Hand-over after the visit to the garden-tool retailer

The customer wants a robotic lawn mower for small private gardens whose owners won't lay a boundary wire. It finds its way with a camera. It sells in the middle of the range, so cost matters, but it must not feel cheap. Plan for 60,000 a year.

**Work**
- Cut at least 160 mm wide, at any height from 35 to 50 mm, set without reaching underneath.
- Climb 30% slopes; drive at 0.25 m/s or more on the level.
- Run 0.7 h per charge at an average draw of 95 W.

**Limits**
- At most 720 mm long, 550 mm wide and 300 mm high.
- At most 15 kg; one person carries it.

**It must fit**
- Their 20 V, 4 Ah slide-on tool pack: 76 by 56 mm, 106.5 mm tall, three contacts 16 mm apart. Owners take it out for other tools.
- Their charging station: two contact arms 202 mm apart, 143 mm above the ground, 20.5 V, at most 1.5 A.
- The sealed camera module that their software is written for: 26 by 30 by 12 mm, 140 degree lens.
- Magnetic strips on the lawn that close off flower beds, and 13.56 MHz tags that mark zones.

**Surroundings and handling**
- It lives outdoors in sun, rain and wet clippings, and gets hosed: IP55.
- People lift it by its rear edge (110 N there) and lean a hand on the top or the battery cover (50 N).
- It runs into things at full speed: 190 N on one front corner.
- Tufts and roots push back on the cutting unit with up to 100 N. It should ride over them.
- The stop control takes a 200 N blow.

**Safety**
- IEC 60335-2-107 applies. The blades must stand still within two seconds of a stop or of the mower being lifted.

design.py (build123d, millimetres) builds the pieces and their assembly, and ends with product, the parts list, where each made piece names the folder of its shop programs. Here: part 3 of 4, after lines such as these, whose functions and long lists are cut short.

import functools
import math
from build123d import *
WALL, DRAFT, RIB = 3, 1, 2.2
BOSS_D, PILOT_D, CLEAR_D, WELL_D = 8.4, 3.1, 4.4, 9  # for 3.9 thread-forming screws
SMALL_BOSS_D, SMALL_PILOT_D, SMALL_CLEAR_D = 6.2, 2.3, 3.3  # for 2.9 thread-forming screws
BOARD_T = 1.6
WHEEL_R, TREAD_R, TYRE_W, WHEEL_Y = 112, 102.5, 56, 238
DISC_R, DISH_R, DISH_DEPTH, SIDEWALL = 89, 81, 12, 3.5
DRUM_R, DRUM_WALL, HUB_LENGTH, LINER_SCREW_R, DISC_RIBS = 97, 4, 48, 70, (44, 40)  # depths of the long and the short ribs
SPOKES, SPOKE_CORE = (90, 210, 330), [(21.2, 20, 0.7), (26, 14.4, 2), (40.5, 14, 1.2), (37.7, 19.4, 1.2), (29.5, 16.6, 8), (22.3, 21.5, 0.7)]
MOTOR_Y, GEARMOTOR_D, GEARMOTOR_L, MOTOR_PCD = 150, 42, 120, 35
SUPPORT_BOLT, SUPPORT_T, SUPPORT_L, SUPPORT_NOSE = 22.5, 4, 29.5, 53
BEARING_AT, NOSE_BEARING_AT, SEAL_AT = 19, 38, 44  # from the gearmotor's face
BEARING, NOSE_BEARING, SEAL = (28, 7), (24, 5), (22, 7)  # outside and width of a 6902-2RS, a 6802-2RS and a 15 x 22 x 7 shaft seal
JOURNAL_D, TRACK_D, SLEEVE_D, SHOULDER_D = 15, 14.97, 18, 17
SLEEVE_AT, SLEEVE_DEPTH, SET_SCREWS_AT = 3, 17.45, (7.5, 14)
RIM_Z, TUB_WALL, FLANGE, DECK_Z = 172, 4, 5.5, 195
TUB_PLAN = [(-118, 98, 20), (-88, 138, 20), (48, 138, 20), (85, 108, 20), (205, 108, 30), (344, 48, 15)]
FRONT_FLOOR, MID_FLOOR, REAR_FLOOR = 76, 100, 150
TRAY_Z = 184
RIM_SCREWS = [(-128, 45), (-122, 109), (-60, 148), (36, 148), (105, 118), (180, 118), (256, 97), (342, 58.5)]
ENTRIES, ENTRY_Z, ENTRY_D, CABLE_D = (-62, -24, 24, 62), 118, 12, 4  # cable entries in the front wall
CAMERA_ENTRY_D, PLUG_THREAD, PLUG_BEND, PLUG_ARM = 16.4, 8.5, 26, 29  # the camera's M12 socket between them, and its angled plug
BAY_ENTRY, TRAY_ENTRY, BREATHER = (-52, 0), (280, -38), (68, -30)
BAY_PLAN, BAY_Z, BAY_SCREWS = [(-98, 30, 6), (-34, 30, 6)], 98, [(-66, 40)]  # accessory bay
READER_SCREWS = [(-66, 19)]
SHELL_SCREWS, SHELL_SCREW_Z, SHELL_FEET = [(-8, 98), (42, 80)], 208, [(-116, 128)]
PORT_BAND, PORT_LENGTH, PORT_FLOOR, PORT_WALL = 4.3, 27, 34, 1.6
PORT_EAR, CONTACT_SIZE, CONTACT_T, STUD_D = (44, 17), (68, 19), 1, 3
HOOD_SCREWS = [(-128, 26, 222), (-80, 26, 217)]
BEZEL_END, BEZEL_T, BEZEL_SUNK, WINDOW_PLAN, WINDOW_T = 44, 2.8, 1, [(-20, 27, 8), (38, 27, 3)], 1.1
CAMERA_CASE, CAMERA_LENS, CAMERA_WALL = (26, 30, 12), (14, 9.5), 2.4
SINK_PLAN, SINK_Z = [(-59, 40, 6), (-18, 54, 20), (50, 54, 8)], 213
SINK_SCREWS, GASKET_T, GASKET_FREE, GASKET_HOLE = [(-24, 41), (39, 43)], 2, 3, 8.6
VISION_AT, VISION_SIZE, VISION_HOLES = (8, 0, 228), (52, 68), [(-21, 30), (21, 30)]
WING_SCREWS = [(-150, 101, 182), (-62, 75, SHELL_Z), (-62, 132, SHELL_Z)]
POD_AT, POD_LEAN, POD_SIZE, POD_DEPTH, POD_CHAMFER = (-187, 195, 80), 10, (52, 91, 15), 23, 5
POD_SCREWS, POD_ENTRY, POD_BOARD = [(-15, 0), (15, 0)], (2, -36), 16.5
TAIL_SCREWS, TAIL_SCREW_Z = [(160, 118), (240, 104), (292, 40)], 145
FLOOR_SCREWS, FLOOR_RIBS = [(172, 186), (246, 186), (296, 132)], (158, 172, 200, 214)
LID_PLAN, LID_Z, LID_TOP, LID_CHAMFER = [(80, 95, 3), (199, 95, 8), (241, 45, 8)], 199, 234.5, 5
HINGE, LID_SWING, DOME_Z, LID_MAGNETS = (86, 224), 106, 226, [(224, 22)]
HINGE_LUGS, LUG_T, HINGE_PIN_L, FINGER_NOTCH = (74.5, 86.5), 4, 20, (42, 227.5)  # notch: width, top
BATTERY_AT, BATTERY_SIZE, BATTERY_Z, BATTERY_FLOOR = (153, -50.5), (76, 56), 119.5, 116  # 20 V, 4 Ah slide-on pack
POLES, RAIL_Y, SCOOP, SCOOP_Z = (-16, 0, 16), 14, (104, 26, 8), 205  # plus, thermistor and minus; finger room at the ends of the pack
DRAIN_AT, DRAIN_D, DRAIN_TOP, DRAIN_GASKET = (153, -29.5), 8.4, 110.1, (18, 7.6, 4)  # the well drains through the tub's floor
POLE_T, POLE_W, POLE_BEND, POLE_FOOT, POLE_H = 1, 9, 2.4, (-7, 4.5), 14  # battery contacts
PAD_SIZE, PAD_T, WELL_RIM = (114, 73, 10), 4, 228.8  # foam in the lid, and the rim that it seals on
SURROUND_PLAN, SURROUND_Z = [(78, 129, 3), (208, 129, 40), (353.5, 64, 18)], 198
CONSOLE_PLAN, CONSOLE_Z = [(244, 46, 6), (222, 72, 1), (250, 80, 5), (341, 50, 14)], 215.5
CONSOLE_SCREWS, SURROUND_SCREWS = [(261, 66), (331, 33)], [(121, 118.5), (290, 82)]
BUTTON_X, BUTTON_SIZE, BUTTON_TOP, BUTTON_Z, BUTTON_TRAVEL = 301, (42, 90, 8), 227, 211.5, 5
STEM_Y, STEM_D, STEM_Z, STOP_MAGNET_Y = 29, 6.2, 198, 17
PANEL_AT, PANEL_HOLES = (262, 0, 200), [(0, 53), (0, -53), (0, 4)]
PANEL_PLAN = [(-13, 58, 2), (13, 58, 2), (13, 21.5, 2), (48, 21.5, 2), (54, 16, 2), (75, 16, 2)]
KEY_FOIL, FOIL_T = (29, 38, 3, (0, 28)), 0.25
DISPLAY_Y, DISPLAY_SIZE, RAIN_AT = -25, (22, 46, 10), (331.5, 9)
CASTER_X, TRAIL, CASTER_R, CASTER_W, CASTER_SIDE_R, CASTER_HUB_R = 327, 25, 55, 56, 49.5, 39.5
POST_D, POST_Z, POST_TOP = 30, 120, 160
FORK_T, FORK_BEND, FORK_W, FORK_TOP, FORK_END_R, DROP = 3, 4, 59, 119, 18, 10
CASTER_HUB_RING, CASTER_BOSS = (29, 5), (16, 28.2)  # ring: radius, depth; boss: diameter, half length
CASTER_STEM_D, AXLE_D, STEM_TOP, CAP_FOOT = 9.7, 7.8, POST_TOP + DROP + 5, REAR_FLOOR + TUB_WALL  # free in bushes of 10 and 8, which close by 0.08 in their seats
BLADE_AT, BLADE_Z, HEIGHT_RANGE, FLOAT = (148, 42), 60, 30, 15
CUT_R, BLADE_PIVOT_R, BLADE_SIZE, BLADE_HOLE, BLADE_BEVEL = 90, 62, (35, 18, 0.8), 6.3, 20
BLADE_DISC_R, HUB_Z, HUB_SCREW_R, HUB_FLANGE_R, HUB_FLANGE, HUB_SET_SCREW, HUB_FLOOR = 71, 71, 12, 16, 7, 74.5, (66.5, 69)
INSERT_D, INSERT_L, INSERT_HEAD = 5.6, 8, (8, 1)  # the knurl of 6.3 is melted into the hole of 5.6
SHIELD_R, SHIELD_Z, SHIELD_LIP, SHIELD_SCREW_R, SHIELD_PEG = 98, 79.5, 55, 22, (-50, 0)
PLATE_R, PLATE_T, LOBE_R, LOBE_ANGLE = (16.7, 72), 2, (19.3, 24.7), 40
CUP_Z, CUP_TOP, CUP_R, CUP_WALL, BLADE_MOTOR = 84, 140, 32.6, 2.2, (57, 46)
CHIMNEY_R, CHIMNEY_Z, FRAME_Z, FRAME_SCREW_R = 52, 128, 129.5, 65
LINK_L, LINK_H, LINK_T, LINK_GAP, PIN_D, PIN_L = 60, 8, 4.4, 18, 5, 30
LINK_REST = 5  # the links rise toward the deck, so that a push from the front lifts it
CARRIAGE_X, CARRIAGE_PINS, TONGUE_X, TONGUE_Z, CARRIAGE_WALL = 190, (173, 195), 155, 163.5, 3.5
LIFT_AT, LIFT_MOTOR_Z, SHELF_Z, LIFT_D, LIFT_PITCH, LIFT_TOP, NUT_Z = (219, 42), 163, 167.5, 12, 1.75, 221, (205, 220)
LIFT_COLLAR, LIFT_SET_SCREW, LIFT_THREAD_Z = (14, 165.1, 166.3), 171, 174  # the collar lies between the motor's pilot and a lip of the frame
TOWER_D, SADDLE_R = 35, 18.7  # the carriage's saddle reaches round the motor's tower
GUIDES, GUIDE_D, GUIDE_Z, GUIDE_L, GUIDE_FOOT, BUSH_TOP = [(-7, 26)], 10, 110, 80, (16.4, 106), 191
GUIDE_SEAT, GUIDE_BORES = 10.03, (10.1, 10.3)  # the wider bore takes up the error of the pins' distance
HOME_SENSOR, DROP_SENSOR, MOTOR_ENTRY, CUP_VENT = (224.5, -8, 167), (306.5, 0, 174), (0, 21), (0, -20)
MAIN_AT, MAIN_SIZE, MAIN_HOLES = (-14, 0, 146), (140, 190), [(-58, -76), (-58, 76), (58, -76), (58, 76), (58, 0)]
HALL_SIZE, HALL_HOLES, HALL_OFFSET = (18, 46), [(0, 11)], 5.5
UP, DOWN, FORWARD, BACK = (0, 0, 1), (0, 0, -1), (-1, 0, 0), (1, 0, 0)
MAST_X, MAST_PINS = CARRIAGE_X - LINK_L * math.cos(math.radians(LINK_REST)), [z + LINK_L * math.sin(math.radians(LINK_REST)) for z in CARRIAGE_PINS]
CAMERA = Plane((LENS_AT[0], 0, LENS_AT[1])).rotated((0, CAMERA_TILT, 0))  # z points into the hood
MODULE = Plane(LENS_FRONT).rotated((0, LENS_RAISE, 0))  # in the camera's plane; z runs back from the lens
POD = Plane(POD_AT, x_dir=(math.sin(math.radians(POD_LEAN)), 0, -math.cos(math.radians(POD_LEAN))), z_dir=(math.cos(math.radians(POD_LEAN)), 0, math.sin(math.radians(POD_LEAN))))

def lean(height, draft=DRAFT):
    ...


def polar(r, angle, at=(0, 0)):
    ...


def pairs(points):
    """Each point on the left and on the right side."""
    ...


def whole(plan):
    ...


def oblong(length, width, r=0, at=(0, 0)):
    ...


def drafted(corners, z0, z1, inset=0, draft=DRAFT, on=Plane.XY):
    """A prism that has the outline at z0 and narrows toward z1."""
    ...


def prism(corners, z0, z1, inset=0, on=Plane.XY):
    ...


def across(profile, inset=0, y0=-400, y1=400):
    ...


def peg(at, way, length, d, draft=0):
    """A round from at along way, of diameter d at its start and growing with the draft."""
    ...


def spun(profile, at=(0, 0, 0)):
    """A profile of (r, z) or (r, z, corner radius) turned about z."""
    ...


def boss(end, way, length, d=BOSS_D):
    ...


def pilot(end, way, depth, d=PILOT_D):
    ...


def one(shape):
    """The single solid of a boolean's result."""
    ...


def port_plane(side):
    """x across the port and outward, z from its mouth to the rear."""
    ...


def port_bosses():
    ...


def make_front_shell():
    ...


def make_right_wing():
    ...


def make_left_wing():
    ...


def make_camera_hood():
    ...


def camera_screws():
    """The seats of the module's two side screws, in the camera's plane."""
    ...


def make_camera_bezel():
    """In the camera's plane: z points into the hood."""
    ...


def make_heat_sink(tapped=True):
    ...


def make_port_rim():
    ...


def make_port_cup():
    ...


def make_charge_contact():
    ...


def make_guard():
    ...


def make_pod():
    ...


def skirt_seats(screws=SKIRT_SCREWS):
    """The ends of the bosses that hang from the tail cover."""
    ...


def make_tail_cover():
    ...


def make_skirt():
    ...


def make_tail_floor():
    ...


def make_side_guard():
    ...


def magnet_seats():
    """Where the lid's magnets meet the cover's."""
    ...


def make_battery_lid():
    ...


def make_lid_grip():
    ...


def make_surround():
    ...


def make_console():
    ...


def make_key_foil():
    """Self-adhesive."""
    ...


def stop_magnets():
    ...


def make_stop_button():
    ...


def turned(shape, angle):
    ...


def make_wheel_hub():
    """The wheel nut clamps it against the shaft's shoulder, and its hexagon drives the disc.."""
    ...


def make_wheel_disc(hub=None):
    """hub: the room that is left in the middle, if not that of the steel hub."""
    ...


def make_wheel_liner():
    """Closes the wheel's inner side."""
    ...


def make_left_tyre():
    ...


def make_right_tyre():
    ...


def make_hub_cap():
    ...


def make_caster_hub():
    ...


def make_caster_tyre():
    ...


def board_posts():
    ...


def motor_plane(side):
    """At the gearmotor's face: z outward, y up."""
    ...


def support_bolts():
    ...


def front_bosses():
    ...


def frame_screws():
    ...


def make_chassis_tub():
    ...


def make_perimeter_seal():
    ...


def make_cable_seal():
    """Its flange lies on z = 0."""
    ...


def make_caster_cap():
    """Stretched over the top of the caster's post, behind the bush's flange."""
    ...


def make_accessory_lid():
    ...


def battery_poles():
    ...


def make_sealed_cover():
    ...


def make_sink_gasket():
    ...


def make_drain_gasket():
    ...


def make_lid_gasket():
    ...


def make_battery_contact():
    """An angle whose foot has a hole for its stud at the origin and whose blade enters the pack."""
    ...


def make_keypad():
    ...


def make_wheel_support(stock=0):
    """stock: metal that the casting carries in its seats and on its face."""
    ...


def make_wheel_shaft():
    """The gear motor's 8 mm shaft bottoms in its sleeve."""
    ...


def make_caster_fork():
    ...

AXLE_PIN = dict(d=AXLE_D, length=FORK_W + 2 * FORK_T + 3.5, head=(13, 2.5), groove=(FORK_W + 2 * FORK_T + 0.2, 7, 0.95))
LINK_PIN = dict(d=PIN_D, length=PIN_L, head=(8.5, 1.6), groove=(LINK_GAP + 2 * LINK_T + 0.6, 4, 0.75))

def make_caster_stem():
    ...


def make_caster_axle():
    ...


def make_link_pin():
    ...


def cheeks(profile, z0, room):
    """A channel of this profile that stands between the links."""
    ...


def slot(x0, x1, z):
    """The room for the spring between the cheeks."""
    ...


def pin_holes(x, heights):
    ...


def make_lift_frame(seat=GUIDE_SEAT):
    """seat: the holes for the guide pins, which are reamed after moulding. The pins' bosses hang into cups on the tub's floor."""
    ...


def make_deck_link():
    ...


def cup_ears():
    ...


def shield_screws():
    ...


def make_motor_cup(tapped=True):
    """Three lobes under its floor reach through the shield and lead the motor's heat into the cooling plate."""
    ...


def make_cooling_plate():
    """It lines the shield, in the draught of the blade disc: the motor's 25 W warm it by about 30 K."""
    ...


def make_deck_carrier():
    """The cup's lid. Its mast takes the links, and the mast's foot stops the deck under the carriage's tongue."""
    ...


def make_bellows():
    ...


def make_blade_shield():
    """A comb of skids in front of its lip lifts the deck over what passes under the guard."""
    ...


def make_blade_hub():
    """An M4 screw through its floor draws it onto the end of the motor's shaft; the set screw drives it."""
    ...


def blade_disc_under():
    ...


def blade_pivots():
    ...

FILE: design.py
def make_blade_disc():
    low = BLADE_Z + 1.5
    with BuildPart() as disc:
        add(spun([*blade_disc_under(), (BLADE_DISC_R - 0.15, low + 7), (BLADE_DISC_R - 2.2, low + 7), (BLADE_DISC_R - 2.4, low + 3), (46.4, low + 3, 5), (22.4, HUB_Z, 7), (0, HUB_Z)]))
        add([peg((x, y, low + INSERT_L), DOWN, INSERT_L - 1.5, 11.4, 1) for x, y in blade_pivots()])
        add([peg((x, y, low), UP, INSERT_L, INSERT_D) for x, y in blade_pivots()] + [peg((0, 0, HUB_Z), DOWN, 3, 12.1)], mode=Mode.SUBTRACT)
        add([peg((*polar(HUB_SCREW_R, a), HUB_Z), DOWN, 3, CLEAR_D) for a in (30, 150, 270)], mode=Mode.SUBTRACT)
    return disc.part


def blade_plan():
    return oblong(*BLADE_SIZE[:2], 1, (CUT_R - BLADE_PIVOT_R - BLADE_SIZE[0] / 2, 0))


def make_blade():
    """The pivot is the origin; both long edges are bevelled."""
    length, width, t = BLADE_SIZE
    tip, run = CUT_R - BLADE_PIVOT_R, t / math.tan(math.radians(BLADE_BEVEL))
    with BuildPart() as blade:
        with BuildSketch(Plane.YZ.offset(tip)):
            Polygon((-width / 2, 0), (width / 2, 0), (width / 2 - run, t), (run - width / 2, t), align=None)
        extrude(amount=-length)
        add(prism(blade_plan(), 0, t), mode=Mode.INTERSECT)
        Hole(BLADE_HOLE / 2)
    return blade.part


BLADE_SCREW = [(0, -6), (1.6, -6), (2, -5.6), (2, -1.5), (1.45, -1.5), (1.45, 0), (3, 0), (3, 1.4), (4.5, 1.4), (4.5, 3.4), (4, 3.9), (0, 3.9)]  # shoulder on z = 0, relief and M4 thread below


def make_blade_screw():
    with BuildPart() as screw:
        add(spun(BLADE_SCREW))
        with BuildSketch(Plane.XY.offset(BLADE_SCREW[-1][1])):
            RegularPolygon(1.5, 6, major_radius=False)
        extrude(amount=-2, mode=Mode.SUBTRACT)
    return screw.part


def make_lift_screw():
    """Origin on the floor under its axis; an M12 thread above the set screw."""
    (collar, foot, lip), r = LIFT_COLLAR, LIFT_D / 2
    with BuildPart() as screw:
        add(spun([(3, foot), (collar / 2, foot), (collar / 2, lip), (r - 0.4, lip), (r - 0.4, lip + 1.5), (r, lip + 1.5), (r, LIFT_TOP - 1.2), (r - 1.2, LIFT_TOP), (0, LIFT_TOP), (0, foot + 18.8), (3, foot + 17)]))
        add(peg((0, 0, LIFT_SET_SCREW), (0, 1, 0), 7, 3), mode=Mode.SUBTRACT)
    return screw.part


def saddle(wall):
    """The outside of the carriage's saddle, or with wall 0 the room for the tower in it."""
    top = NUT_Z[0] + wall
    return peg((0, 0, top), DOWN, top - TONGUE_Z, 2 * (SADDLE_R + wall), 0.6)


def home_magnet():
    """From the lift screw's axis."""
    return HOME_SENSOR[0] - LIFT_AT[0], HOME_SENSOR[1] + HALL_OFFSET - LIFT_AT[1]


def make_lift_carriage(bore=LIFT_D, guides=GUIDE_BORES):
    """Origin on the floor under the lift screw. One deep saddle joins the links' cheeks to both guide bushes and, by its roof, to the nut.
    The lower links rest on the tongue; bore and guides are the holes that are cut after moulding."""
    x, tip, (low, top), (gx, gy), (mx, my), t = CARRIAGE_X - LIFT_AT[0], TONGUE_X - LIFT_AT[0], NUT_Z, GUIDES[0], home_magnet(), CARRIAGE_WALL
    slope, half = math.radians(LINK_REST), LINK_GAP / 2 + LINK_T
    rest = [(u, CARRIAGE_PINS[0] + (x - u) * math.tan(slope) - LINK_H / 2 / math.cos(slope), 0) for u in (tip + t, tip + 0.2)]
    rib = across([(tip + 0.1, TONGUE_Z, 0), (tip + t + 0.1, TONGUE_Z, 0), *rest]) & drafted(oblong(200, 2 * half - 0.2), TONGUE_Z, 175)
    floor = drafted(whole([(tip, half, 0), (x - 12, half, 6), (gx - 5, gy + 5, 0), (gx, gy, 0)]), TONGUE_Z, TONGUE_Z + t)
    front = [(tip + 1, TONGUE_Z, 0), (-15, TONGUE_Z, 0), (-15, low + t, 0), (x + 5, low + t, 2), (x - 6.5, CARRIAGE_PINS[1] + 5, 4), (x - 7.5, 181, 6), (tip + 1.2, TONGUE_Z + 7, 0)]
    shell = saddle(t) & drafted(oblong(60, 80, 0, (gx - 30, 0)), TONGUE_Z, top, draft=0.6)
    roof = [(-12, -16, 0), (gx - 0.5, -17, 0), (mx - 3, -15, 2), (mx - 3, my, 0), (mx + 4, my, 0), (mx + 3, 0, 0), (5, 6, 0), (gx - 0.5, 17, 0), (-12, 16, 0), (-20, 0, 0)]
    gusset = one(across([(0, low + 1, 0), (SADDLE_R + 2.5, low + 1, 0), (SADDLE_R + 2.4, low + t + 0.5, 0), (7.5, top - 2, 0), (0, top - 2, 0)]) & drafted(oblong(60, 2.8), low, top))
    with BuildPart() as carriage:
        add([cheeks(front, TONGUE_Z, slot(tip + t + 0.5, -15, TONGUE_Z + t)), one(rib), floor, one(shell), drafted(roof, low, low + t)])
        add([peg((u, v, BUSH_TOP), DOWN, BUSH_TOP - TONGUE_Z, GUIDE_D + 6.4, 0.6) for u, v in pairs(GUIDES)])
        add(saddle(0), mode=Mode.SUBTRACT)
        add([peg((0, 0, top), DOWN, top - low, 17.6, 1), peg((mx, my, low + 5), DOWN, 5, 12, 1), boss((mx, my, low + 11), DOWN, 7, SMALL_BOSS_D), *[turned(gusset, a) for a in (130, 180, 230)]])
        add([peg((0, 0, low), UP, top - low, bore, 0.6 * (bore < LIFT_D)), peg((mx, my, low), UP, 3, 8.2), pilot((mx, my, low + 3), UP, 8, SMALL_PILOT_D), *pin_holes(x, CARRIAGE_PINS)], mode=Mode.SUBTRACT)
        add([peg((u, v, TONGUE_Z), UP, BUSH_TOP - TONGUE_Z, guide, 0.5 * (guide < GUIDE_D)) for (u, v), guide in zip(pairs(GUIDES), guides)], mode=Mode.SUBTRACT)
        add([peg((u, v, BUSH_TOP), UP, top - BUSH_TOP, GUIDE_D + 1.2, DRAFT) for u, v in pairs(GUIDES)], mode=Mode.SUBTRACT)
    return carriage.part


DECK_SPRING = dict(wire=1, outer=9, fitted=round(math.hypot(CARRIAGE_X - MAST_X, CARRIAGE_PINS[1] - MAST_PINS[0]) + PIN_D, 1))  # its hooks bear on the far sides of two link pins
STOP_SPRING = dict(wire=0.7, outer=9.4, fitted=BUTTON_TOP - WALL - BUTTON_Z + BUTTON_TRAVEL)


def coil(wire, outer, fitted):
    with BuildPart() as spring:
        with BuildSketch():
            Circle(outer / 2)
            Circle(outer / 2 - wire, mode=Mode.SUBTRACT)
        extrude(amount=fitted)
    return spring.part


def make_deck_spring():
    return coil(**DECK_SPRING)


def make_stop_spring():
    return coil(**STOP_SPRING)


# ---------------------------------------------------------------- circuit boards
def board(size, holes, hole_d=3.2):
    with BuildPart() as pcb:
        with BuildSketch():
            RectangleRounded(*size, 2)
            with Locations(*holes):
                Circle(hole_d / 2, mode=Mode.SUBTRACT)
        extrude(amount=BOARD_T)
    return pcb.part


def make_main_board():
    return board(MAIN_SIZE, MAIN_HOLES, 4.3)


def make_vision_board():
    return board(VISION_SIZE, pairs(VISION_HOLES))


def make_panel_board():
    with BuildPart() as pcb:
        add(prism(whole(PANEL_PLAN), 0, BOARD_T))
        with Locations(*PANEL_HOLES):
            Hole(1.6)
        with Locations(*pairs([(RAIN_AT[0] - PANEL_AT[0], RAIN_AT[1])])):
            Hole(2.15)
    return pcb.part


def make_hall_board():
    return board(HALL_SIZE, pairs(HALL_HOLES))


def make_pod_board():
    return board(HALL_SIZE, pairs(HALL_HOLES))


# ---------------------------------------------------------------- bought units
def flatted_shaft(d, z0, z1, flat_from, depth=0.5, edge=0.6, holes=()):
    with BuildPart() as shaft:
        add(spun([(0, z0), (d / 2, z0), (d / 2, z1 - edge), (d / 2 - edge, z1), (0, z1)]))
        with Locations((0, d / 2, (flat_from + z1) / 2)):
            Box(d, 2 * depth, z1 - flat_from, mode=Mode.SUBTRACT)
        for hole in holes:
            add(tapped_hole(hole), mode=Mode.SUBTRACT)
    return shaft.part


def tapped_hole(hole):
    way = Vector(hole["to"]) - Vector(hole["from"])
    return peg(hole["from"], way, way.length, hole["d"])


def motor_case(profile, shaft_d, holes):
    with BuildPart() as case:
        add(spun(profile))
        add([peg((0, 0, 3), DOWN, 15, shaft_d + 0.06)] + [tapped_hole(h) for h in holes], mode=Mode.SUBTRACT)
    return case.part


def thread(d, pitch, start, end, male=False):
    return {"male": male, "d": d, "pitch": pitch, "from": start, "to": end}


def tapped(d, pitch, r, angles, depth):
    return [thread(d, pitch, (*polar(r, a), 0), (*polar(r, a), -depth)) for a in angles]


WHEEL_MOTOR_HOLES = tapped(3, 0.5, MOTOR_PCD / 2, range(0, 360, 90), 8)
BLADE_MOTOR_HOLES = tapped(4, 0.7, SHIELD_SCREW_R, range(0, 360, 60), 9)
LIFT_MOTOR_HOLES = tapped(3, 0.5, 11, range(45, 360, 90), 4)
BLADE_SHAFT_HOLE = [thread(4, 0.7, (0, 0, 18), (0, 0, 6))]
CAMERA_HOLES = [thread(3, 0.5, *[(0, side * y, CAMERA_LENS[1] + CAMERA_CASE[2] / 2) for y in (CAMERA_CASE[1] / 2, CAMERA_CASE[1] / 2 - 7)]) for side in (-1, 1)]


def make_wheel_gearmotor():
    r, half = GEARMOTOR_D / 2, GEARMOTOR_L / 2
    return motor_case([(0, -GEARMOTOR_L), (r - 1, -GEARMOTOR_L), (r, 1 - GEARMOTOR_L), (r, -half - 1), (r - 1, -half), (r, 1 - half), (r, 0), (13.96, 0), (13.96, 2), (0, 2)], 8, WHEEL_MOTOR_HOLES)


def make_blade_motor():
    r, length = BLADE_MOTOR[0] / 2, BLADE_MOTOR[1]
    return motor_case([(0, -length), (r - 4, -length), (r, 4 - length), (r, 0), (12.5, 0), (12.5, 2.5), (0, 2.5)], 8, BLADE_MOTOR_HOLES)


def make_lift_gearmotor():
    return motor_case([(0, -56.7), (5, -56.7), (5, -52.2), (13.85, -52.2), (13.85, -20), (14, -20), (14, 0), (8.5, 0), (8.5, 2), (0, 2)], 6, LIFT_MOTOR_HOLES)


def make_battery_pack():
    length, width = BATTERY_SIZE
    with BuildPart() as pack:
        with BuildSketch():
            RectangleRounded(length, width, 8)
            with Locations([(side * length / 2, RAIL_Y) for side in (-1, 1)]):
                Rectangle(11.6, 4.2, mode=Mode.SUBTRACT)  # grooves for the rails
        extrude(amount=DOME_Z - BATTERY_Z)
        with Locations([(u, POLE_T / 2, 0) for u in POLES]):
            Box(10, POLE_T, 30, mode=Mode.SUBTRACT)  # sockets for the blades
    return pack.part


def make_camera():
    """z runs back from the front of its M12 lens; a sealed case, tapped at both sides."""
    (d, reach), (height, width, depth) = CAMERA_LENS, CAMERA_CASE
    with BuildPart() as camera:
        add([peg((0, 0, 0), UP, reach, d), prism(oblong(height, width, 2), reach, reach + depth)])
        add([tapped_hole(hole) for hole in CAMERA_HOLES], mode=Mode.SUBTRACT)
    return camera.part

def make_camera_socket():
    """M12 A-coded to IEC 61076-2-101; its flange lies on z = 0."""
    return ring([(0, -15), (8, -15), (8, 0), (10, 0), (10, 3.6), (9.6, 4), (6, 4), (6, -5), (4.2, -5), (4.2, 3.5), (0, 3.5)])


def make_camera_plug():
    """Its thread starts on z = 0, and the cable leaves along x."""
    with BuildPart() as plug:
        add(spun([(4.35, 0), (5.6, 0), (6, 0.4), (6, PLUG_THREAD), (10, PLUG_THREAD), (10, 14), (9.5, 14), (9.5, PLUG_BEND + 9.5, 9), (0, PLUG_BEND + 9.5), (0, 9), (4.35, 9)]))
        add(peg((0, 0, PLUG_BEND), BACK, PLUG_ARM, 17.4))
    return plug.part


def slab(corners, height):
    with BuildPart() as part:
        add(prism(corners, 0, height))
    return part.part


def make_reader():
    return board((40, 52), [(0, side * READER_SCREWS[0][1]) for side in (-1, 1)])


def make_ring_terminal():
    with BuildPart() as terminal:
        with BuildSketch():
            Circle(2.75)
            with Locations((0, 5)):
                Rectangle(3.4, 8)
            Circle(1.6, mode=Mode.SUBTRACT)
        extrude(amount=0.7)
    return terminal.part


def make_shaft_seal():
    return ring([(8.4, 0), (11, 0), (11, 7), (10, 7), (10, 2), (9, 2), (9, 6.6), (8.6, 6.6), (7.5, 5), (8.4, 2), (7.5, 0.6)])


def make_grommet():
    return ring([(4, -5), (8, -5, 0.8), (8, -3, 0.8), (6, -3), (6, 0), (8, 0, 0.8), (8, 2, 0.8), (4, 2)])


def flanged_bush(bore, flange):
    r = bore / 2
    return ring([(r, -9), (r + 0.7, -9), (r + 1, -8.2), (r + 1, 0), (flange / 2, 0), (flange / 2, 1), (r, 1)])


def make_blade_insert():
    """Its head lies on z = 0. Drawn to the core of its knurl."""
    (head, t), r = INSERT_HEAD, INSERT_D / 2
    return ring([(2, -INSERT_L), (r, -INSERT_L), (r, 0), (head / 2, 0), (head / 2, t), (2, t)])


# ---------------------------------------------------------------- standard parts
def ring(profile):
    with BuildPart() as part:
        add(spun(profile))
    return part.part


def washer(bore, d, t):
    return ring([(bore / 2, 0), (d / 2, 0), (d / 2, t), (bore / 2, t)])


def pin(d, length, edge=0.2):
    return ring([(0, 0), (d / 2 - edge, 0), (d / 2, edge), (d / 2, length - edge), (d / 2 - edge, length), (0, length)])


def spring_pin(d, length, wall):
    with BuildPart() as part:
        add(spun([(d / 2 - wall, 0), (d / 2 - 0.3, 0), (d / 2, 0.7), (d / 2, length - 0.7), (d / 2 - 0.3, length), (d / 2 - wall, length)]))
        with Locations((d / 2, 0, length / 2)):
            Box(d, wall, length, mode=Mode.SUBTRACT)
    return part.part


def screw(d, length, head_d, head_h, point=0.1):
    with BuildPart() as part:
        add(spun([(0, -length), (d / 2 * (1 - point), -length), (d / 2, d * point - length), (d / 2, 0), (head_d / 2, 0), (head_d / 2, head_h, head_h / 3), (0, head_h)]))
        with BuildSketch(Plane.XY.offset(head_h)):
            RegularPolygon(0.35 * d, 6)
        extrude(amount=-0.55 * head_h, mode=Mode.SUBTRACT)
    return part.part


def tapping(d, length):
    return screw(d, length, 1.9 * d, 0.83 * d, 0.8)


def set_screw(d, length):
    return ring([(0, -length), (0.39 * d, -length), (d / 2, 0.12 * d - length), (d / 2, 0), (0, 0)])


def nut(d, flats, height):
    with BuildPart() as part:
        with BuildSketch():
            RegularPolygon(flats / 2, 6, major_radius=False)
            Circle(d / 2, mode=Mode.SUBTRACT)
        extrude(amount=height)
    return part.part


def e_clip(groove, d, t):
    with BuildPart() as part:
        with BuildSketch():
            Circle(d / 2)
            Circle(groove / 2, mode=Mode.SUBTRACT)
            with Locations((d / 2, 0)):
                Rectangle(d, 0.84 * groove, mode=Mode.SUBTRACT)
        extrude(amount=t)
    return part.part


def o_ring(bore, cord):
    with BuildPart() as part:
        Torus((bore + cord) / 2, cord / 2)
    return part.part


# ---------------------------------------------------------------- where the copies stand
def put(point, way=UP, x=None):
    """A place with its z along way; a screw's head looks that way."""
    return Plane(point, z_dir=way, x_dir=x).location


def on(place, points, way=UP):
    return [place * put(p, way) for p in points]


SIDES, HERE = (-1, 1), Location()
MOTORS = [motor_plane(side).location for side in SIDES]
WHEELS = [m * Location((0, 0, WHEEL_Y - MOTOR_Y)) for m in MOTORS]
PORTS = [port_plane(side).location for side in SIDES]
PODS = [Location((0, (side - 1) * POD_AT[1], 0)) * POD.location for side in SIDES]
DECK, LIFT, CASTER = Location((*BLADE_AT, 0)), Location((*LIFT_AT, 0)), Location((CASTER_X, 0, 0))
BLADE_MOTOR_AT, LIFT_MOTOR_AT = DECK * put((0, 0, CUP_Z + 3), DOWN, (-1, 0, 0)), LIFT * Location((0, 0, LIFT_MOTOR_Z))
CASTER_WHEEL = put((CASTER_X + TRAIL, 0, CASTER_R), (0, 1, 0), BACK)
AXLE_AT = put((CASTER_X + TRAIL, FORK_W / 2 + FORK_T, CASTER_R), (0, -1, 0), BACK)
ALONG_LINK = (-math.cos(math.radians(LINK_REST)), 0, math.sin(math.radians(LINK_REST)))
LINKS = [put((CARRIAGE_X, BLADE_AT[1] + side * LINK_GAP / 2, z), (0, side, 0), ALONG_LINK) for z in CARRIAGE_PINS for side in SIDES]
PIN_SPOTS = [(CARRIAGE_X, BLADE_AT[1], z) for z in CARRIAGE_PINS] + [(MAST_X, BLADE_AT[1], z) for z in MAST_PINS]
PINS = [put((x, y - LINK_GAP / 2 - LINK_T - 0.3, z), (0, 1, 0), BACK) for x, y, z in PIN_SPOTS]
SPRING_WAY = (Vector(PIN_SPOTS[2]) - Vector(PIN_SPOTS[1])).normalized()
SPRING_ENDS = [Vector(PIN_SPOTS[1]) - SPRING_WAY * PIN_D / 2, Vector(PIN_SPOTS[2]) + SPRING_WAY * PIN_D / 2]
BLADES = [DECK * Location((*polar(BLADE_PIVOT_R, a), 0), (0, 0, a)) for a in (0, 120, 240)]
POCKET_Z = BUTTON_Z - BUTTON_TRAVEL
POD_BOARDS = [pod * Location((0, 0, POD_BOARD), (0, 0, 90 + 90 * side)) for pod, side in zip(PODS, SIDES)]
HALL_BOARDS = [Location(DROP_SENSOR), Location(HOME_SENSOR, (0, 0, 90))]
READER_AT = put((READER_SCREWS[0][0], 0, BAY_Z - 7), DOWN, BACK)
FRONT_WALL_X = TUB_PLAN[0][0] + lean(RIM_Z - ENTRY_Z)
CABLE_SEALS = [put((FRONT_WALL_X, y, ENTRY_Z), (-1, 0, -lean(1))) for y in ENTRIES] + [put((*BAY_ENTRY, BAY_Z), DOWN), put((*TRAY_ENTRY, TRAY_Z + TUB_WALL - WALL))]
CAMERA_SOCKET = put((FRONT_WALL_X, 0, ENTRY_Z), (-1, 0, -lean(1)), (-lean(1), 0, 1))
CAMERA_PLUG, CAMERA_MODULE = CAMERA_SOCKET * Location((0, 0, 4 - PLUG_THREAD)), CAMERA.location * MODULE.location
HOME_MAGNET = (HOME_SENSOR[0], HOME_SENSOR[1] + HALL_OFFSET, NUT_Z[0])
# z runs out along each contact's stud from the back of the wall. The ring terminal lies between two nuts, so no plastic is in the current's clamp
STUD_SEATS = [port * Location((0, 0, PORT_FLOOR + 2), (0, 0, 90 + 90 * side)) for port, side in zip(PORTS, SIDES)] + [put((x, y, z - WALL), DOWN, BACK) for x, y, z in battery_poles()]


def sensor_screws(place):
    return on(place, [(u, v, BOARD_T) for u, v in pairs(HALL_HOLES)])


SCREWS = {
    "Housing screw": {
        "rim": on(HERE, [(x, y, RIM_Z - 4) for x, y in pairs(RIM_SCREWS)], DOWN),
        "feet": on(HERE, [(x, y, RIM_Z - 4) for x, y in pairs(SHELL_FEET)], DOWN),
        "surround": on(HERE, [(x, y, RIM_Z) for x, y in pairs(SURROUND_SCREWS)], DOWN),
        "frame": on(HERE, [(x, y, FRAME_Z + 3.5) for x, y in frame_screws()]),
        "guard": on(HERE, [(x - WALL, y, z) for x, y, z in front_bosses()], FORWARD),
        "ports": on(HERE, [(x, y, z - WALL) for x, y, z in port_bosses()], DOWN),
        "pods": [s for pod in PODS for s in on(pod, [(u, v, POD_DEPTH + 3) for u, v in POD_SCREWS])],
        **{f"support {k}": on(MOTORS[k], [(u, v, SUPPORT_T) for u, v in support_bolts()]) for k in (0, 1)},
        **{f"liner {k}": on(WHEELS[k], [(*polar(LINER_SCREW_R, a + 60), -HUB_LENGTH - WALL) for a in SPOKES], DOWN) for k in (0, 1)}},
    "Cover screw": {
        "shell": on(HERE, [(x, y, SHELL_SCREW_Z + WALL) for x, y in pairs(SHELL_SCREWS)]),
        "wings": on(HERE, [(x, y, z - WALL) for x, y, z in pairs(WING_SCREWS)], DOWN),
        "hood": on(HERE, [(x, y, z - WALL) for x, y, z in pairs(HOOD_SCREWS)], DOWN),
        "skirt": on(HERE, [(x, y, z - WALL) for x, y, z in skirt_seats()], DOWN),
        "floors": on(HERE, [(x, y, z - WALL) for x, y, z in skirt_seats(FLOOR_SCREWS)], DOWN),
        "tail": on(HERE, [(x, y, TAIL_SCREW_Z - WALL) for x, y in pairs(TAIL_SCREWS)], DOWN),
        "console": on(HERE, [(x, y, SURROUND_Z - WALL) for x, y in pairs(CONSOLE_SCREWS)], DOWN),
        "main board": on(HERE, [(x, y, z + BOARD_T) for x, y, z in board_posts()]),
        "bay": on(HERE, [(x, y, FRONT_FLOOR - WALL) for x, y in pairs(BAY_SCREWS)], DOWN)},
    "Sink screw": {"sink": on(HERE, [(x, y, SINK_Z - GASKET_T - WALL) for x, y in pairs(SINK_SCREWS)], DOWN)},
    "Board screw": {"vision": on(Location(VISION_AT), [(u, v, 0) for u, v in pairs(VISION_HOLES)], DOWN)},
    "Camera screw": {"camera": [CAMERA.location * put(seat, (0, side, 0)) for seat, side in zip(camera_screws(), SIDES)]},
    "Carrier screw": {"carrier": on(DECK, [(u, v, w + 3) for u, v, w in cup_ears()])},
    "Small screw": {
        "panel": on(Location(PANEL_AT), [(u, v, 0) for u, v in PANEL_HOLES], DOWN),
        "reader": on(READER_AT, [(0, v, BOARD_T) for _, v in pairs(READER_SCREWS)]),
        **{f"{kind} {k}": sensor_screws(place) for kind, boards in (("pod board", POD_BOARDS), ("hall", HALL_BOARDS)) for k, place in enumerate(boards)},
        "home magnet": [put(HOME_MAGNET, DOWN)],
        "button": on(HERE, [(BUTTON_X, side * STEM_Y, STEM_Z - 0.8) for side in SIDES], DOWN)},
    "Gear motor screw": {f"gearmotor {k}": on(MOTORS[k], [(*h["from"][:2], SUPPORT_L) for h in WHEEL_MOTOR_HOLES]) for k in (0, 1)},
    "Lift motor screw": {"lift motor": on(LIFT_MOTOR_AT, [(*h["from"][:2], SHELF_Z - LIFT_MOTOR_Z) for h in LIFT_MOTOR_HOLES])},
    "Deck screw": {
        "blade motor": on(DECK, [(*polar(SHIELD_SCREW_R, a), CUP_Z) for a in (60, 180, 300)], DOWN),
        "disc": on(DECK, [(*polar(HUB_SCREW_R, a), HUB_Z - 3) for a in (30, 150, 270)], DOWN)},
    "Shield screw": {"shield": on(DECK, [(x, y, SHIELD_Z - PLATE_T) for x, y in shield_screws()], DOWN)},
    "Hub end screw": {"hub": on(DECK, [(0, 0, HUB_FLOOR[0])], DOWN)},
}


def copies(kind, shape):
    return [place * shape for group in SCREWS[kind].values() for place in group]


def screws(*groups):
    """The names of the screws in these groups."""
    return [f"{kind}-{k}" for kind, sets in SCREWS.items() for k, group in enumerate([g for g in sets for _ in sets[g]], 1) if group in groups]


def names(piece, *numbers):
    return [f"{piece}-{k}" for k in numbers]


def joined(parts, to, how):
    return [[part, to, how] for part in parts]


def at(place, *point):
    return tuple((place * Location(point)).position)


def cable(d, *way):
    """way: (point, direction), or (point, direction, body) off the chassis."""
    return {"d": d, "finish": "black rubber", "through": [[body[0] if body else "chassis", list(point), list(Vector(heading).normalized())] for point, heading, *body in way]}


def step(put_in, way=None, travel=30, **words):
    put_in = [put_in] if isinstance(put_in, str) else put_in
    return {"put": put_in, **({"from": list(way), "travel": travel} if way else {}), **words}


if __name__ == "__main__":
    disc, liner, cap, support, wheel_shaft = make_wheel_disc(), make_wheel_liner(), make_hub_cap(), make_wheel_support(), make_wheel_shaft()
    port_rim, port_cup, charge_contact, pod, hall_board = make_port_rim(), make_port_cup(), make_charge_contact(), make_pod(), make_hall_board()
    wheel_hub, pod_board, wheel_bush, insert = make_wheel_hub(), make_pod_board(), flanged_bush(8, 15), make_blade_insert()
    link, link_pin, blade, blade_screw, battery_contact, stop_spring = make_deck_link(), make_link_pin(), make_blade(), make_blade_screw(), make_battery_contact(), make_stop_spring()
    gearmotor, gearmotor_shaft, shaft_seal, bush, cable_seal, terminal = make_wheel_gearmotor(), flatted_shaft(7.98, -12, 18, 4, 1, 1), make_shaft_seal(), flanged_bush(10, 18), make_cable_seal(), make_ring_terminal()
    outer_ring, inner_ring, nose_outer_ring, nose_inner_ring, flange_ring = washer(19.3, *BEARING), washer(JOURNAL_D, 19.2, BEARING[1]), washer(18, *NOSE_BEARING), washer(JOURNAL_D, 17.9, NOSE_BEARING[1]), o_ring(51, 2)
    wheel_washer, wheel_nut, shaft_set_screw, m3_nut, m4_nut, stem_washer = washer(8.4, 16, 1.6), nut(8, 13, 9.2), set_screw(5, 6), nut(3, 5.5, 2.4), nut(4, 7, 3.2), washer(3.2, 9, 0.8)
    guide_pin = pin(GUIDE_D, GUIDE_L, 1)
    pin_clip, hinge_pin, large_magnet, stud, rain_screw = e_clip(4, 9, 0.7), spring_pin(4, HINGE_PIN_L, 0.5), pin(10, 3), pin(3, 10), screw(4, 20, 7.6, 2.2)
    assembly = Compound(children=[
        HERE * make_chassis_tub(),  # Chassis tub-1
        HERE * make_perimeter_seal(),  # Perimeter seal-1
        HERE * make_sealed_cover(),  # Sealed cover-1
        Location((*BREATHER, DECK_Z)) * washer(0, 14, 0.3),  # Vent membrane-1
        HERE * make_accessory_lid(),  # Accessory lid-1
        HERE * make_front_shell(),  # Front shell-1
        HERE * make_left_wing(),  # Left wing-1
        HERE * make_right_wing(),  # Right wing-1
        HERE * make_camera_hood(),  # Camera hood-1
        CAMERA.location * make_camera_bezel(),  # Camera bezel-1
        CAMERA.location * Location((0, 0, BEZEL_SUNK)) * slab(whole(WINDOW_PLAN), WINDOW_T),  # Camera window-1
        CAMERA_MODULE * make_camera(),  # Camera-1
        CAMERA_SOCKET * make_camera_socket(),  # Camera socket-1
        CAMERA_SOCKET * Location((0, 0, -TUB_WALL - 3)) * nut(16, 19, 3),  # Camera socket nut-1
        CAMERA_PLUG * make_camera_plug(),  # Camera plug-1
        HERE * make_heat_sink(),  # Heat sink-1
        HERE * make_sink_gasket(),  # Sink gasket-1
        Location(VISION_AT) * make_vision_board(),  # Vision board-1
        Location(VISION_AT) * Location((0, 0, BOARD_T)) * slab(oblong(12, 12), 1.4),  # Vision processor-1
        Location(VISION_AT) * Location((0, 0, BOARD_T + 1.4)) * slab(oblong(12, 12), 1.2),  # Thermal pad-1
        *[place * port_rim for place in PORTS],  # Port rim
        *[place * port_cup for place in PORTS],  # Port cup
        *[place * Location((0, 0, PORT_FLOOR - CONTACT_T)) * charge_contact for place in PORTS],  # Charge contact
        *[place * Location((0, 0, -grip)) * stud for place, grip in zip(STUD_SEATS, 2 * [2 + CONTACT_T] + len(POLES) * [WALL + POLE_T])],  # Contact stud
        *[place * Location((0, 0, 2.4)) * terminal for place in STUD_SEATS],  # Ring terminal
        *[place * Location((0, 0, z)) * m3_nut for z in (0, 3.1) for place in STUD_SEATS],  # Terminal nut
        HERE * make_guard(),  # Guard-1
        *[place * pod for place in PODS],  # Pod
        HERE * make_tail_cover(),  # Tail cover-1
        HERE * make_skirt(),  # Skirt-1
        HERE * make_tail_floor(),  # Tail floor-1
        HERE * make_side_guard(),  # Side guard-1
        HERE * make_battery_lid(),  # Battery lid-1
        HERE * make_lid_grip(),  # Lid grip-1
        Location((*BATTERY_AT, LID_TOP - WALL - PAD_T)) * make_lid_gasket(),  # Lid gasket-1
        *[put((HINGE[0], side * HINGE_LUGS[0], HINGE[1]), (0, side, 0)) * hinge_pin for side in SIDES],  # Hinge pin
        *[Location(at) * large_magnet for at in (*[(x, y, DOME_Z) for x, y, _ in magnet_seats()], *magnet_seats(), *stop_magnets())],  # Large magnet
        Location((*BATTERY_AT, BATTERY_Z)) * make_battery_pack(),  # Battery pack-1
        *[Location(at) * battery_contact for at in battery_poles()],  # Battery contact
        Location((*DRAIN_AT, BATTERY_FLOOR - WALL - DRAIN_GASKET[2])) * make_drain_gasket(),  # Drain gasket-1
        HERE * make_surround(),  # Surround-1
        HERE * make_console(),  # Console-1
        HERE * make_stop_button(),  # Stop button-1
        *[Location((BUTTON_X, side * STEM_Y, POCKET_Z)) * stop_spring for side in SIDES],  # Stop spring
        *[Location((BUTTON_X, side * STEM_Y, STEM_Z - 0.8)) * stem_washer for side in SIDES],  # Button washer
        Location(PANEL_AT) * make_panel_board(),  # Panel board-1
        Location((*PANEL_AT[:2], 0)) * make_keypad(),  # Keypad-1
        Location((*PANEL_AT[:2], CONSOLE_Z - FOIL_T)) * make_key_foil(),  # Key foil-1
        Location((PANEL_AT[0], DISPLAY_Y, PANEL_AT[2] + BOARD_T)) * slab(oblong(*DISPLAY_SIZE[:2]), DISPLAY_SIZE[2]),  # Display-1
        Location((PANEL_AT[0], DISPLAY_Y, CONSOLE_Z - 1)) * slab(oblong(DISPLAY_SIZE[0] + 2, DISPLAY_SIZE[1] + 2, 3), 1),  # Display window-1
        *[Location((x, y, CONSOLE_Z)) * rain_screw for x, y in pairs([RAIN_AT])],  # Rain contact
        *[put((x, y, PANEL_AT[2]), DOWN, BACK) * m4_nut for x, y in pairs([RAIN_AT])],  # Rain contact nut
        Location(MAIN_AT) * make_main_board(),  # Main board-1
        *[place * hall_board for place in HALL_BOARDS],  # Hall board
        *[place * pod_board for place in POD_BOARDS],  # Pod board
        READER_AT * make_reader(),  # RFID reader-1
        *[place * cable_seal for place in CABLE_SEALS],  # Cable seal
        *[place * gearmotor for place in MOTORS],  # Wheel gear motor
        *[place * gearmotor_shaft for place in MOTORS],  # Wheel gear motor shaft
        *[place * support for place in MOTORS],  # Wheel support
        *[place * Location((0, 0, 0.5)) * flange_ring for place in (*MOTORS, BLADE_MOTOR_AT)],  # Flange O-ring
        *[place * Location((0, 0, BEARING_AT)) * outer_ring for place in MOTORS],  # Wheel bearing outer ring
        *[place * Location((0, 0, BEARING_AT)) * inner_ring for place in MOTORS],  # Wheel bearing inner ring
        *[place * Location((0, 0, NOSE_BEARING_AT)) * nose_outer_ring for place in MOTORS],  # Nose bearing outer ring
        *[place * Location((0, 0, NOSE_BEARING_AT)) * nose_inner_ring for place in MOTORS],  # Nose bearing inner ring
        *[place * put((0, 0, SEAL_AT + SEAL[1]), DOWN) * shaft_seal for place in MOTORS],  # Shaft seal
        *[place * wheel_shaft for place in MOTORS],  # Wheel shaft
        *[place * put((0, 8.99, z), (0, 1, 0)) * shaft_set_screw for z in SET_SCREWS_AT for place in MOTORS],  # Shaft set screw
        *[place * disc for place in WHEELS],  # Wheel disc
        *[place * wheel_hub for place in WHEELS],  # Wheel hub
        WHEELS[0] * make_left_tyre(),  # Left tyre-1
        WHEELS[1] * make_right_tyre(),  # Right tyre-1
        *[place * liner for place in WHEELS],  # Wheel liner
        *[place * Location((0, 0, -DISH_DEPTH)) * wheel_washer for place in WHEELS],  # Wheel washer
        *[place * Location((0, 0, 1.6 - DISH_DEPTH)) * wheel_nut for place in WHEELS],  # Wheel nut
        *[place * cap for place in WHEELS],  # Hub cap
        *[place * bush for place in (put((CASTER_X, 0, POST_Z), DOWN), put((CASTER_X, 0, POST_TOP)))],  # Caster bush
        CASTER * make_caster_fork(),  # Caster fork-1
        CASTER * Location((0, 0, FORK_TOP - FORK_T)) * make_caster_stem(),  # Caster stem-1
        CASTER * Location((0, 0, POST_TOP + 1 + DROP)) * e_clip(8, 16, 1),  # Stem clip-1
        AXLE_AT * make_caster_axle(),  # Caster axle-1
        AXLE_AT * Location((0, 0, AXLE_PIN["groove"][0])) * e_clip(7, 14, 0.9),  # Axle clip-1
        CASTER_WHEEL * make_caster_hub(),  # Caster hub-1
        *[CASTER_WHEEL * put((0, 0, side * CASTER_BOSS[1]), (0, 0, side)) * wheel_bush for side in SIDES],  # Caster wheel bush
        CASTER_WHEEL * make_caster_tyre(),  # Caster tyre-1
        CASTER * Location((0, 0, STEM_TOP)) * pin(8, 3),  # Stem magnet-1
        CASTER * make_caster_cap(),  # Caster cap-1
        Location(HOME_MAGNET) * washer(3, 8, 3),  # Home magnet-1
        DECK * make_lift_frame(),  # Lift frame-1
        LIFT_MOTOR_AT * make_lift_gearmotor(),  # Lift gear motor-1
        LIFT_MOTOR_AT * flatted_shaft(5.98, -12, 18, 4.5),  # Lift gear motor shaft-1
        LIFT * make_lift_screw(),  # Lift screw-1
        LIFT * put((0, 5.49, LIFT_SET_SCREW), (0, 1, 0)) * set_screw(3, 3),  # Lift set screw-1
        LIFT * make_lift_carriage(),  # Lift carriage-1
        *[LIFT * Location((u, v, GUIDE_Z)) * guide_pin for u, v in pairs(GUIDES)],  # Guide pin
        *[place * link for place in LINKS],  # Deck link
        *[place * link_pin for place in PINS],  # Link pin
        *[place * Location((0, 0, LINK_PIN["groove"][0])) * pin_clip for place in PINS],  # Link clip
        put(SPRING_ENDS[0], SPRING_WAY) * make_deck_spring(),  # Deck spring-1
        DECK * make_motor_cup(),  # Motor cup-1
        DECK * make_deck_carrier(),  # Deck carrier-1
        DECK * Location((*MOTOR_ENTRY, CUP_TOP + 3)) * make_grommet(),  # Deck grommet-1
        DECK * make_bellows(),  # Bellows-1
        BLADE_MOTOR_AT * make_blade_motor(),  # Blade motor-1
        BLADE_MOTOR_AT * flatted_shaft(7.98, -12, 18, 5, holes=BLADE_SHAFT_HOLE),  # Blade motor shaft-1
        DECK * make_blade_shield(),  # Blade shield-1
        DECK * make_cooling_plate(),  # Cooling plate-1
        DECK * make_blade_hub(),  # Blade hub-1
        DECK * put((0, 13.49, HUB_SET_SCREW), (0, 1, 0)) * set_screw(4, 10),  # Hub set screw-1
        DECK * make_blade_disc(),  # Blade disc-1
        *[place * Location((0, 0, BLADE_Z + 1.5 + INSERT_L)) * insert for place in BLADES],  # Blade insert
        *[place * Location((0, 0, BLADE_Z + 0.1)) * blade for place in BLADES],  # Blade
        *[place * put((0, 0, BLADE_Z + 1.5), DOWN) * blade_screw for place in BLADES],  # Blade screw
        *copies("Housing screw", tapping(3.9, 16)),  # Housing screw
        *copies("Cover screw", tapping(3.9, 13)),  # Cover screw
        *copies("Sink screw", screw(4, 12, 8, 3.1)),  # Sink screw
        *copies("Board screw", screw(3, 6, 5.6, 2.4)),  # Board screw
        *copies("Camera screw", screw(3, 8, 5.6, 2.4)),  # Camera screw
        *copies("Carrier screw", screw(3, 8, 5.6, 2.4)),  # Carrier screw
        *copies("Small screw", tapping(2.9, 9.5)),  # Small screw
        *copies("Gear motor screw", screw(3, 35, 5.5, 3)),  # Gear motor screw
        *copies("Lift motor screw", screw(3, 8, 5.6, 2.4)),  # Lift motor screw
        *copies("Deck screw", screw(4, 8, 8, 3.1)),  # Deck screw
        *copies("Shield screw", screw(4, 16, 8, 3.1)),  # Shield screw
        *copies("Hub end screw", screw(4, 12, 8, 3.1)),  # Hub end screw
    ])

    ORANGE, RED, GREY, BLACK, SILVER = "#f2550f plastic", "#d0142c plastic", "#3c3c3e plastic", "#1c1c1d plastic", "#dcdcde paint"
    MADE = {
        "Chassis tub": ("PP-GF30", "#2c2c2e plastic"), "Perimeter seal": ("silicone", "white rubber"), "Sealed cover": ("PC-ABS", GREY), "Accessory lid": ("PP", BLACK),
        "Front shell": ("ASA", GREY), "Left wing": ("ASA", ORANGE), "Right wing": ("ASA", ORANGE), "Camera hood": ("PC-ABS", SILVER), "Camera bezel": ("PC", BLACK),
        "Heat sink": ("aluminium A380", "#1c1c1d paint"), "Sink gasket": ("foam", "black foam"), "Port rim": ("PC", RED), "Port cup": ("PC", BLACK), "Charge contact": ("phosphor bronze", "nickel"),
        "Guard": ("PP-GF30", BLACK), "Pod": ("PP", "#2c2c2e plastic"), "Tail cover": ("ASA", "#505052 plastic"), "Skirt": ("ASA", ORANGE),
        "Tail floor": ("PP-GF30", BLACK), "Side guard": ("PP-GF30", BLACK), "Cable seal": ("rubber EPDM", "black rubber"),
        "Battery lid": ("PC-ABS", GREY), "Lid grip": ("ASA", ORANGE), "Lid gasket": ("foam", "black foam"), "Drain gasket": ("foam", "black foam"), "Battery contact": ("phosphor bronze", "nickel"),
        "Surround": ("PC-ABS", SILVER), "Console": ("PC-ABS", GREY), "Stop button": ("ASA", RED), "Stop spring": ("stainless steel 304", "stainless steel"), "Keypad": ("silicone", "grey rubber"), "Key foil": ("PET", BLACK),
        "Main board": ("FR4", "green"), "Vision board": ("FR4", "green"), "Panel board": ("FR4", "green"), "Hall board": ("FR4", "green"), "Pod board": ("FR4", "green"),
        "Wheel support": ("aluminium A380", "aluminium"), "Wheel shaft": ("stainless steel 303", "stainless steel"), "Wheel disc": ("PP-GF30", ORANGE), "Wheel liner": ("PP-GF30", BLACK),
        "Left tyre": ("TPE", "#2c2c2e rubber"), "Right tyre": ("TPE", "#2c2c2e rubber"), "Hub cap": ("ASA", "#2c2c2e plastic"), "Wheel hub": ("sintered stainless steel", "stainless steel"),
        "Caster fork": ("stainless steel 304", "stainless steel"), "Caster stem": ("stainless steel 304", "stainless steel"), "Caster axle": ("stainless steel 304", "stainless steel"),
        "Caster hub": ("PP-GF30", ORANGE), "Caster tyre": ("rubber EPDM", "#2c2c2e rubber"), "Caster cap": ("rubber EPDM", "black rubber"),
        "Lift frame": ("PA6-GF30", BLACK), "Lift screw": ("brass C360", "brass"), "Lift carriage": ("acetal (POM)", "white plastic"), "Deck link": ("PA6-GF30", BLACK),
        "Link pin": ("stainless steel 304", "stainless steel"), "Deck spring": ("stainless steel 304", "stainless steel"), "Motor cup": ("aluminium A380", "aluminium"), "Deck carrier": ("PA6-GF30", BLACK),
        "Bellows": ("rubber EPDM", "black rubber"), "Blade shield": ("PP-GF30", BLACK), "Blade hub": ("aluminium 6061-T6", "aluminium"), "Blade disc": ("PA6-GF30", BLACK),
        "Blade": ("stainless steel 420", "stainless steel"), "Blade screw": ("stainless steel 304", "stainless steel"), "Cooling plate": ("aluminium 5052-H32", "aluminium")}
    STANDARD = {
        "Housing screw": "TAPPING 3.9x16", "Cover screw": "TAPPING 3.9x13", "Board screw": "ISO7045 M3x6", "Small screw": "TAPPING 2.9x9.5", "Gear motor screw": "ISO4762 M3x35",
        "Lift motor screw": "ISO7045 M3x8", "Camera screw": "ISO7045 M3x8", "Carrier screw": "ISO7045 M3x8", "Sink screw": "ISO7045 M4x12", "Hub end screw": "ISO7045 M4x12",
        "Deck screw": "ISO7045 M4x8", "Shield screw": "ISO7045 M4x16", "Rain contact": "ISO7380 M4x20",
        "Shaft set screw": "ISO4026 M5x6", "Hub set screw": "ISO4026 M4x10", "Lift set screw": "ISO4026 M3x3", "Terminal nut": "ISO4032 M3", "Rain contact nut": "ISO4032 M4", "Wheel nut": "ISO7040 M8", "Wheel washer": "ISO7089 M8",
        "Stem clip": "DIN6799 8", "Axle clip": "DIN6799 7", "Link clip": "DIN6799 4", "Guide pin": "ISO2338 10x80", "Contact stud": "STUD M3x10",
        "Large magnet": "MAGNET 10x3", "Stem magnet": "MAGNET 8x3", "Flange O-ring": "ORING 51x2", "Wheel bearing outer ring": "BEARING 6902", "Wheel bearing inner ring": "BEARING 6902",
        "Nose bearing outer ring": "BEARING 6802", "Nose bearing inner ring": "BEARING 6802"}
    WHEEL_UNIT = "brushless planetary gear motor 42 mm, 18 V 25 W, 112:1, 27 rpm, 5 N m, Hall sensors"
    BLADE_UNIT = "brushless motor 57 mm, 18 V 70 W, 2500 rpm, 0.25 N m, two sealed 608 bearings, Hall sensors, thermistor, shaft end tapped M4"
    LIFT_UNIT = "DC planetary gear motor 28 mm, 18 V 4 W, 70 rpm, 0.5 N m, encoder"
    SOCKET_UNIT = "sealed panel socket M12, A-coded, 8 poles, with its M16 x 1.5 nut"

    BOUGHT = {
        "Wheel gear motor": (WHEEL_UNIT, "steel", "zinc steel", 635), "Wheel gear motor shaft": (WHEEL_UNIT, "steel", "steel", 12),
        "Blade motor": (BLADE_UNIT, "steel", "zinc steel", 520), "Blade motor shaft": (BLADE_UNIT, "steel", "steel", 12),
        "Lift gear motor": (LIFT_UNIT, "steel", "zinc steel", 135), "Lift gear motor shaft": (LIFT_UNIT, "steel", "steel", 7),
        "Battery pack": ("lithium-ion battery, slide-on tool pack 20 V 4 Ah with protection and thermistor", "plastic", BLACK, 680),
        "Camera": ("sealed HDR camera module, full HD, M12 lens 140 degrees, I2C control, own clock, 3.3 V 0.5 W", "plastic", BLACK, 22),
        "Camera socket": (SOCKET_UNIT, "brass, nickel plated", "nickel", 21), "Camera socket nut": (SOCKET_UNIT, "brass, nickel plated", "nickel", 2.8),
        "Camera plug": ("angled cable plug M12, A-coded, 8 poles, moulded on", "pa66", "black plastic", 23),
        "Camera window": ("coated cover glass 58 x 54 x 1.1", "glass", "clear", 8), "Display window": ("cover glass 48 x 24 x 1", "glass", "clear", 3),
        "Display": ("graphic LCD module 128 x 64, 46 x 22, I2C, 3.3 V", "glass", "#55604f plastic", 9),
        "Vision processor": ("vision processor with NPU and memory, BGA 12 x 12, 2.5 W", "plastic", BLACK, 1), "Thermal pad": ("thermal pad 12 x 12 x 1.2, 5 W/mK", "silicone", "grey rubber", 0.5),
        "RFID reader": ("RFID reader module 13.56 MHz, 52 x 40, 3.3 V, coated against damp", "FR4", "#1f4fa0 plastic", 9),
        "Shaft seal": ("rotary shaft seal 15 x 22 x 7, type AS, nbr", "rubber", "black rubber", 3),
        "Caster bush": ("flanged plain bush 10 x 12 x 10, flange 18, plastic", "filled pa6 with solid lubricant", "dark grey plastic", 0.71),
        "Caster wheel bush": ("flanged plain bush 8 x 10 x 10, flange 15, plastic", "filled pa6 with solid lubricant", "dark grey plastic", 0.55),
        "Blade insert": ("headed heat-set insert M4 x 8, knurl 6.3 for a hole of 5.6, head 8 x 1, brass", "brass", "brass", 1.3),
        "Hinge pin": ("slotted spring pin ISO 13337 4 x 20, light duty, stainless", "stainless steel", "stainless steel", 0.8),
        "Home magnet": ("ring magnet 8 x 3 x 3, magnetised along, neodymium", "neodymium magnet", "nickel", 0.97),
        "Deck grommet": ("rubber grommet for a 12 mm hole, 12 x 8, 3 mm panel", "rubber", "black rubber", 1.03),
        "Vent membrane": ("self-adhesive vent membrane, 14 mm, on a polyester backing", "PET", "white plastic", 0.05),
        "Button washer": ("large or penny washer ISO7093 M3, 9 x 0.8, zinc steel", "steel", "zinc steel", 0.35), "Ring terminal": ("bare crimp ring terminal M3", "copper", "tin", 0.22)}
    pieces = {name: {"folder": name.lower().replace(" ", "_"), "material": material, "finish": finish} for name, (material, finish) in MADE.items()}
    pieces |= {name: {"bought": size} for name, size in STANDARD.items()}
    for name in ("Housing screw", "Cover screw", "Small screw", "Gear motor screw", "Deck screw", "Shield screw", "Hub end screw", "Camera screw", "Rain contact", "Hub set screw", "Wheel nut", "Wheel washer", "Stem clip", "Axle clip"):
        pieces[name] |= {"material": "stainless steel", "finish": "stainless steel"}  # these get wet
    pieces |= {name: {"bought": unit, "material": material, "finish": finish, "grams": grams} for name, (unit, material, finish, grams) in BOUGHT.items()}
    for name, holes in {"Wheel gear motor": WHEEL_MOTOR_HOLES, "Blade motor": BLADE_MOTOR_HOLES, "Blade motor shaft": BLADE_SHAFT_HOLE, "Lift gear motor": LIFT_MOTOR_HOLES, "Camera": CAMERA_HOLES,
                        "Camera socket": [thread(16, 1.5, (0, 0, -15), (0, 0, 0), male=True), thread(12, 1, (0, 0, -5), (0, 0, 4))], "Camera socket nut": [thread(16, 1.5, (0, 0, 0), (0, 0, 3))],
                        "Camera plug": [thread(12, 1, (0, 0, 0), (0, 0, PLUG_THREAD), male=True)], "Blade insert": [thread(4, 0.7, (0, 0, -INSERT_L), (0, 0, INSERT_HEAD[1]))],
                        "Lift screw": [thread(LIFT_D, LIFT_PITCH, (0, 0, LIFT_TOP), (0, 0, LIFT_THREAD_Z), male=True)], "Lift carriage": [thread(LIFT_D, LIFT_PITCH, (0, 0, NUT_Z[0]), (0, 0, NUT_Z[1]))]}.items():
        pieces[name]["threads"] = holes
    pieces["Deck grommet"]["flexible"] = True  # soft rubber

    LEFT, RIGHT, TYRES = (0, -1, 0), (0, 1, 0), ("Left tyre-1", "Right tyre-1")
    INTO_HOOD, OUT_OF_HOOD, BEHIND_POD = tuple(CAMERA.z_dir), tuple(-CAMERA.z_dir), tuple(POD.z_dir)

    def wheel_body(n):
        return [f"{p}-{n}" for p in ("Wheel gear motor shaft", "Wheel shaft", "Wheel bearing inner ring", "Nose bearing inner ring", "Wheel hub", "Wheel disc", "Wheel liner", "Wheel washer", "Wheel nut", "Hub cap")] + [TYRES[n - 1], *names("Shaft set screw", n, n + 2)] + screws(f"liner {n - 1}")

    def bearing(name, n):
        return [f"{name} bearing {part} ring-{n}" for part in ("outer", "inner")]

    def drive_steps(n, out, inward):
        """Each bearing is pressed by one ring before the motor comes; shaft and motor then slide into the support by hand."""
        return [{"group": f"shaft {n}", "steps": [step(f"Wheel shaft-{n}"), step(bearing("Wheel", n), out, 75)]},
                {"group": f"gearmotor {n}", "steps": [step([f"Wheel gear motor-{n}", f"Wheel gear motor shaft-{n}"]), step(f"@shaft {n}", out), step(names("Shaft set screw", n, n + 2), UP)]},
                {"group": f"drive {n}", "steps": [step(f"Wheel support-{n}"), step(f"Shaft seal-{n}", inward, 60), step(bearing("Nose", n), inward, 50),
                                                  step(f"@gearmotor {n}", inward, 100), step(screws(f"gearmotor {n - 1}"), out, 45), step(f"Flange O-ring-{n}", inward, 130)]},
                step(f"@drive {n}", out, 130), step(screws(f"support {n - 1}"), out)]

    def wheel_steps(n, out, inward):
        return [{"group": f"wheel {n}", "steps": [step(f"Wheel hub-{n}"), step(f"Wheel disc-{n}", out, 45), step(TYRES[n - 1], out, 65), step(f"Wheel liner-{n}", inward), step(screws(f"liner {n - 1}"), inward)]},
                step(f"@wheel {n}", out, 70), step(f"Wheel washer-{n}", out), step(f"Wheel nut-{n}", out), step(f"Hub cap-{n}", out)]

    def terminal_steps(n, way):
        return [step(f"Terminal nut-{n}", way), step(f"Ring terminal-{n}", way), step(f"Terminal nut-{n + len(STUD_SEATS)}", way)]

    def pole_steps(n):
        return [{"group": f"contact {n + 2}", "steps": [step(f"Battery contact-{n}"), step(f"Contact stud-{n + 2}", UP, 20)]}, step(f"@contact {n + 2}", UP, 125), *terminal_steps(n + 2, DOWN)]

    def port_steps(n):
        return [{"group": f"contact {n}", "steps": [step(f"Charge contact-{n}"), step(f"Contact stud-{n}", FORWARD, 15)]},
                {"group": f"port {n}", "steps": [step(f"Port cup-{n}"), step(f"@contact {n}", FORWARD, 50), *terminal_steps(n, BACK), step(f"Port rim-{n}", BACK, 60)]}]

    def pod_steps(n):
        return [{"group": f"pod {n}", "steps": [step(f"Pod-{n}"), step(f"Pod board-{n}", BEHIND_POD), step(screws(f"pod board {n - 1}"), BEHIND_POD)]}]
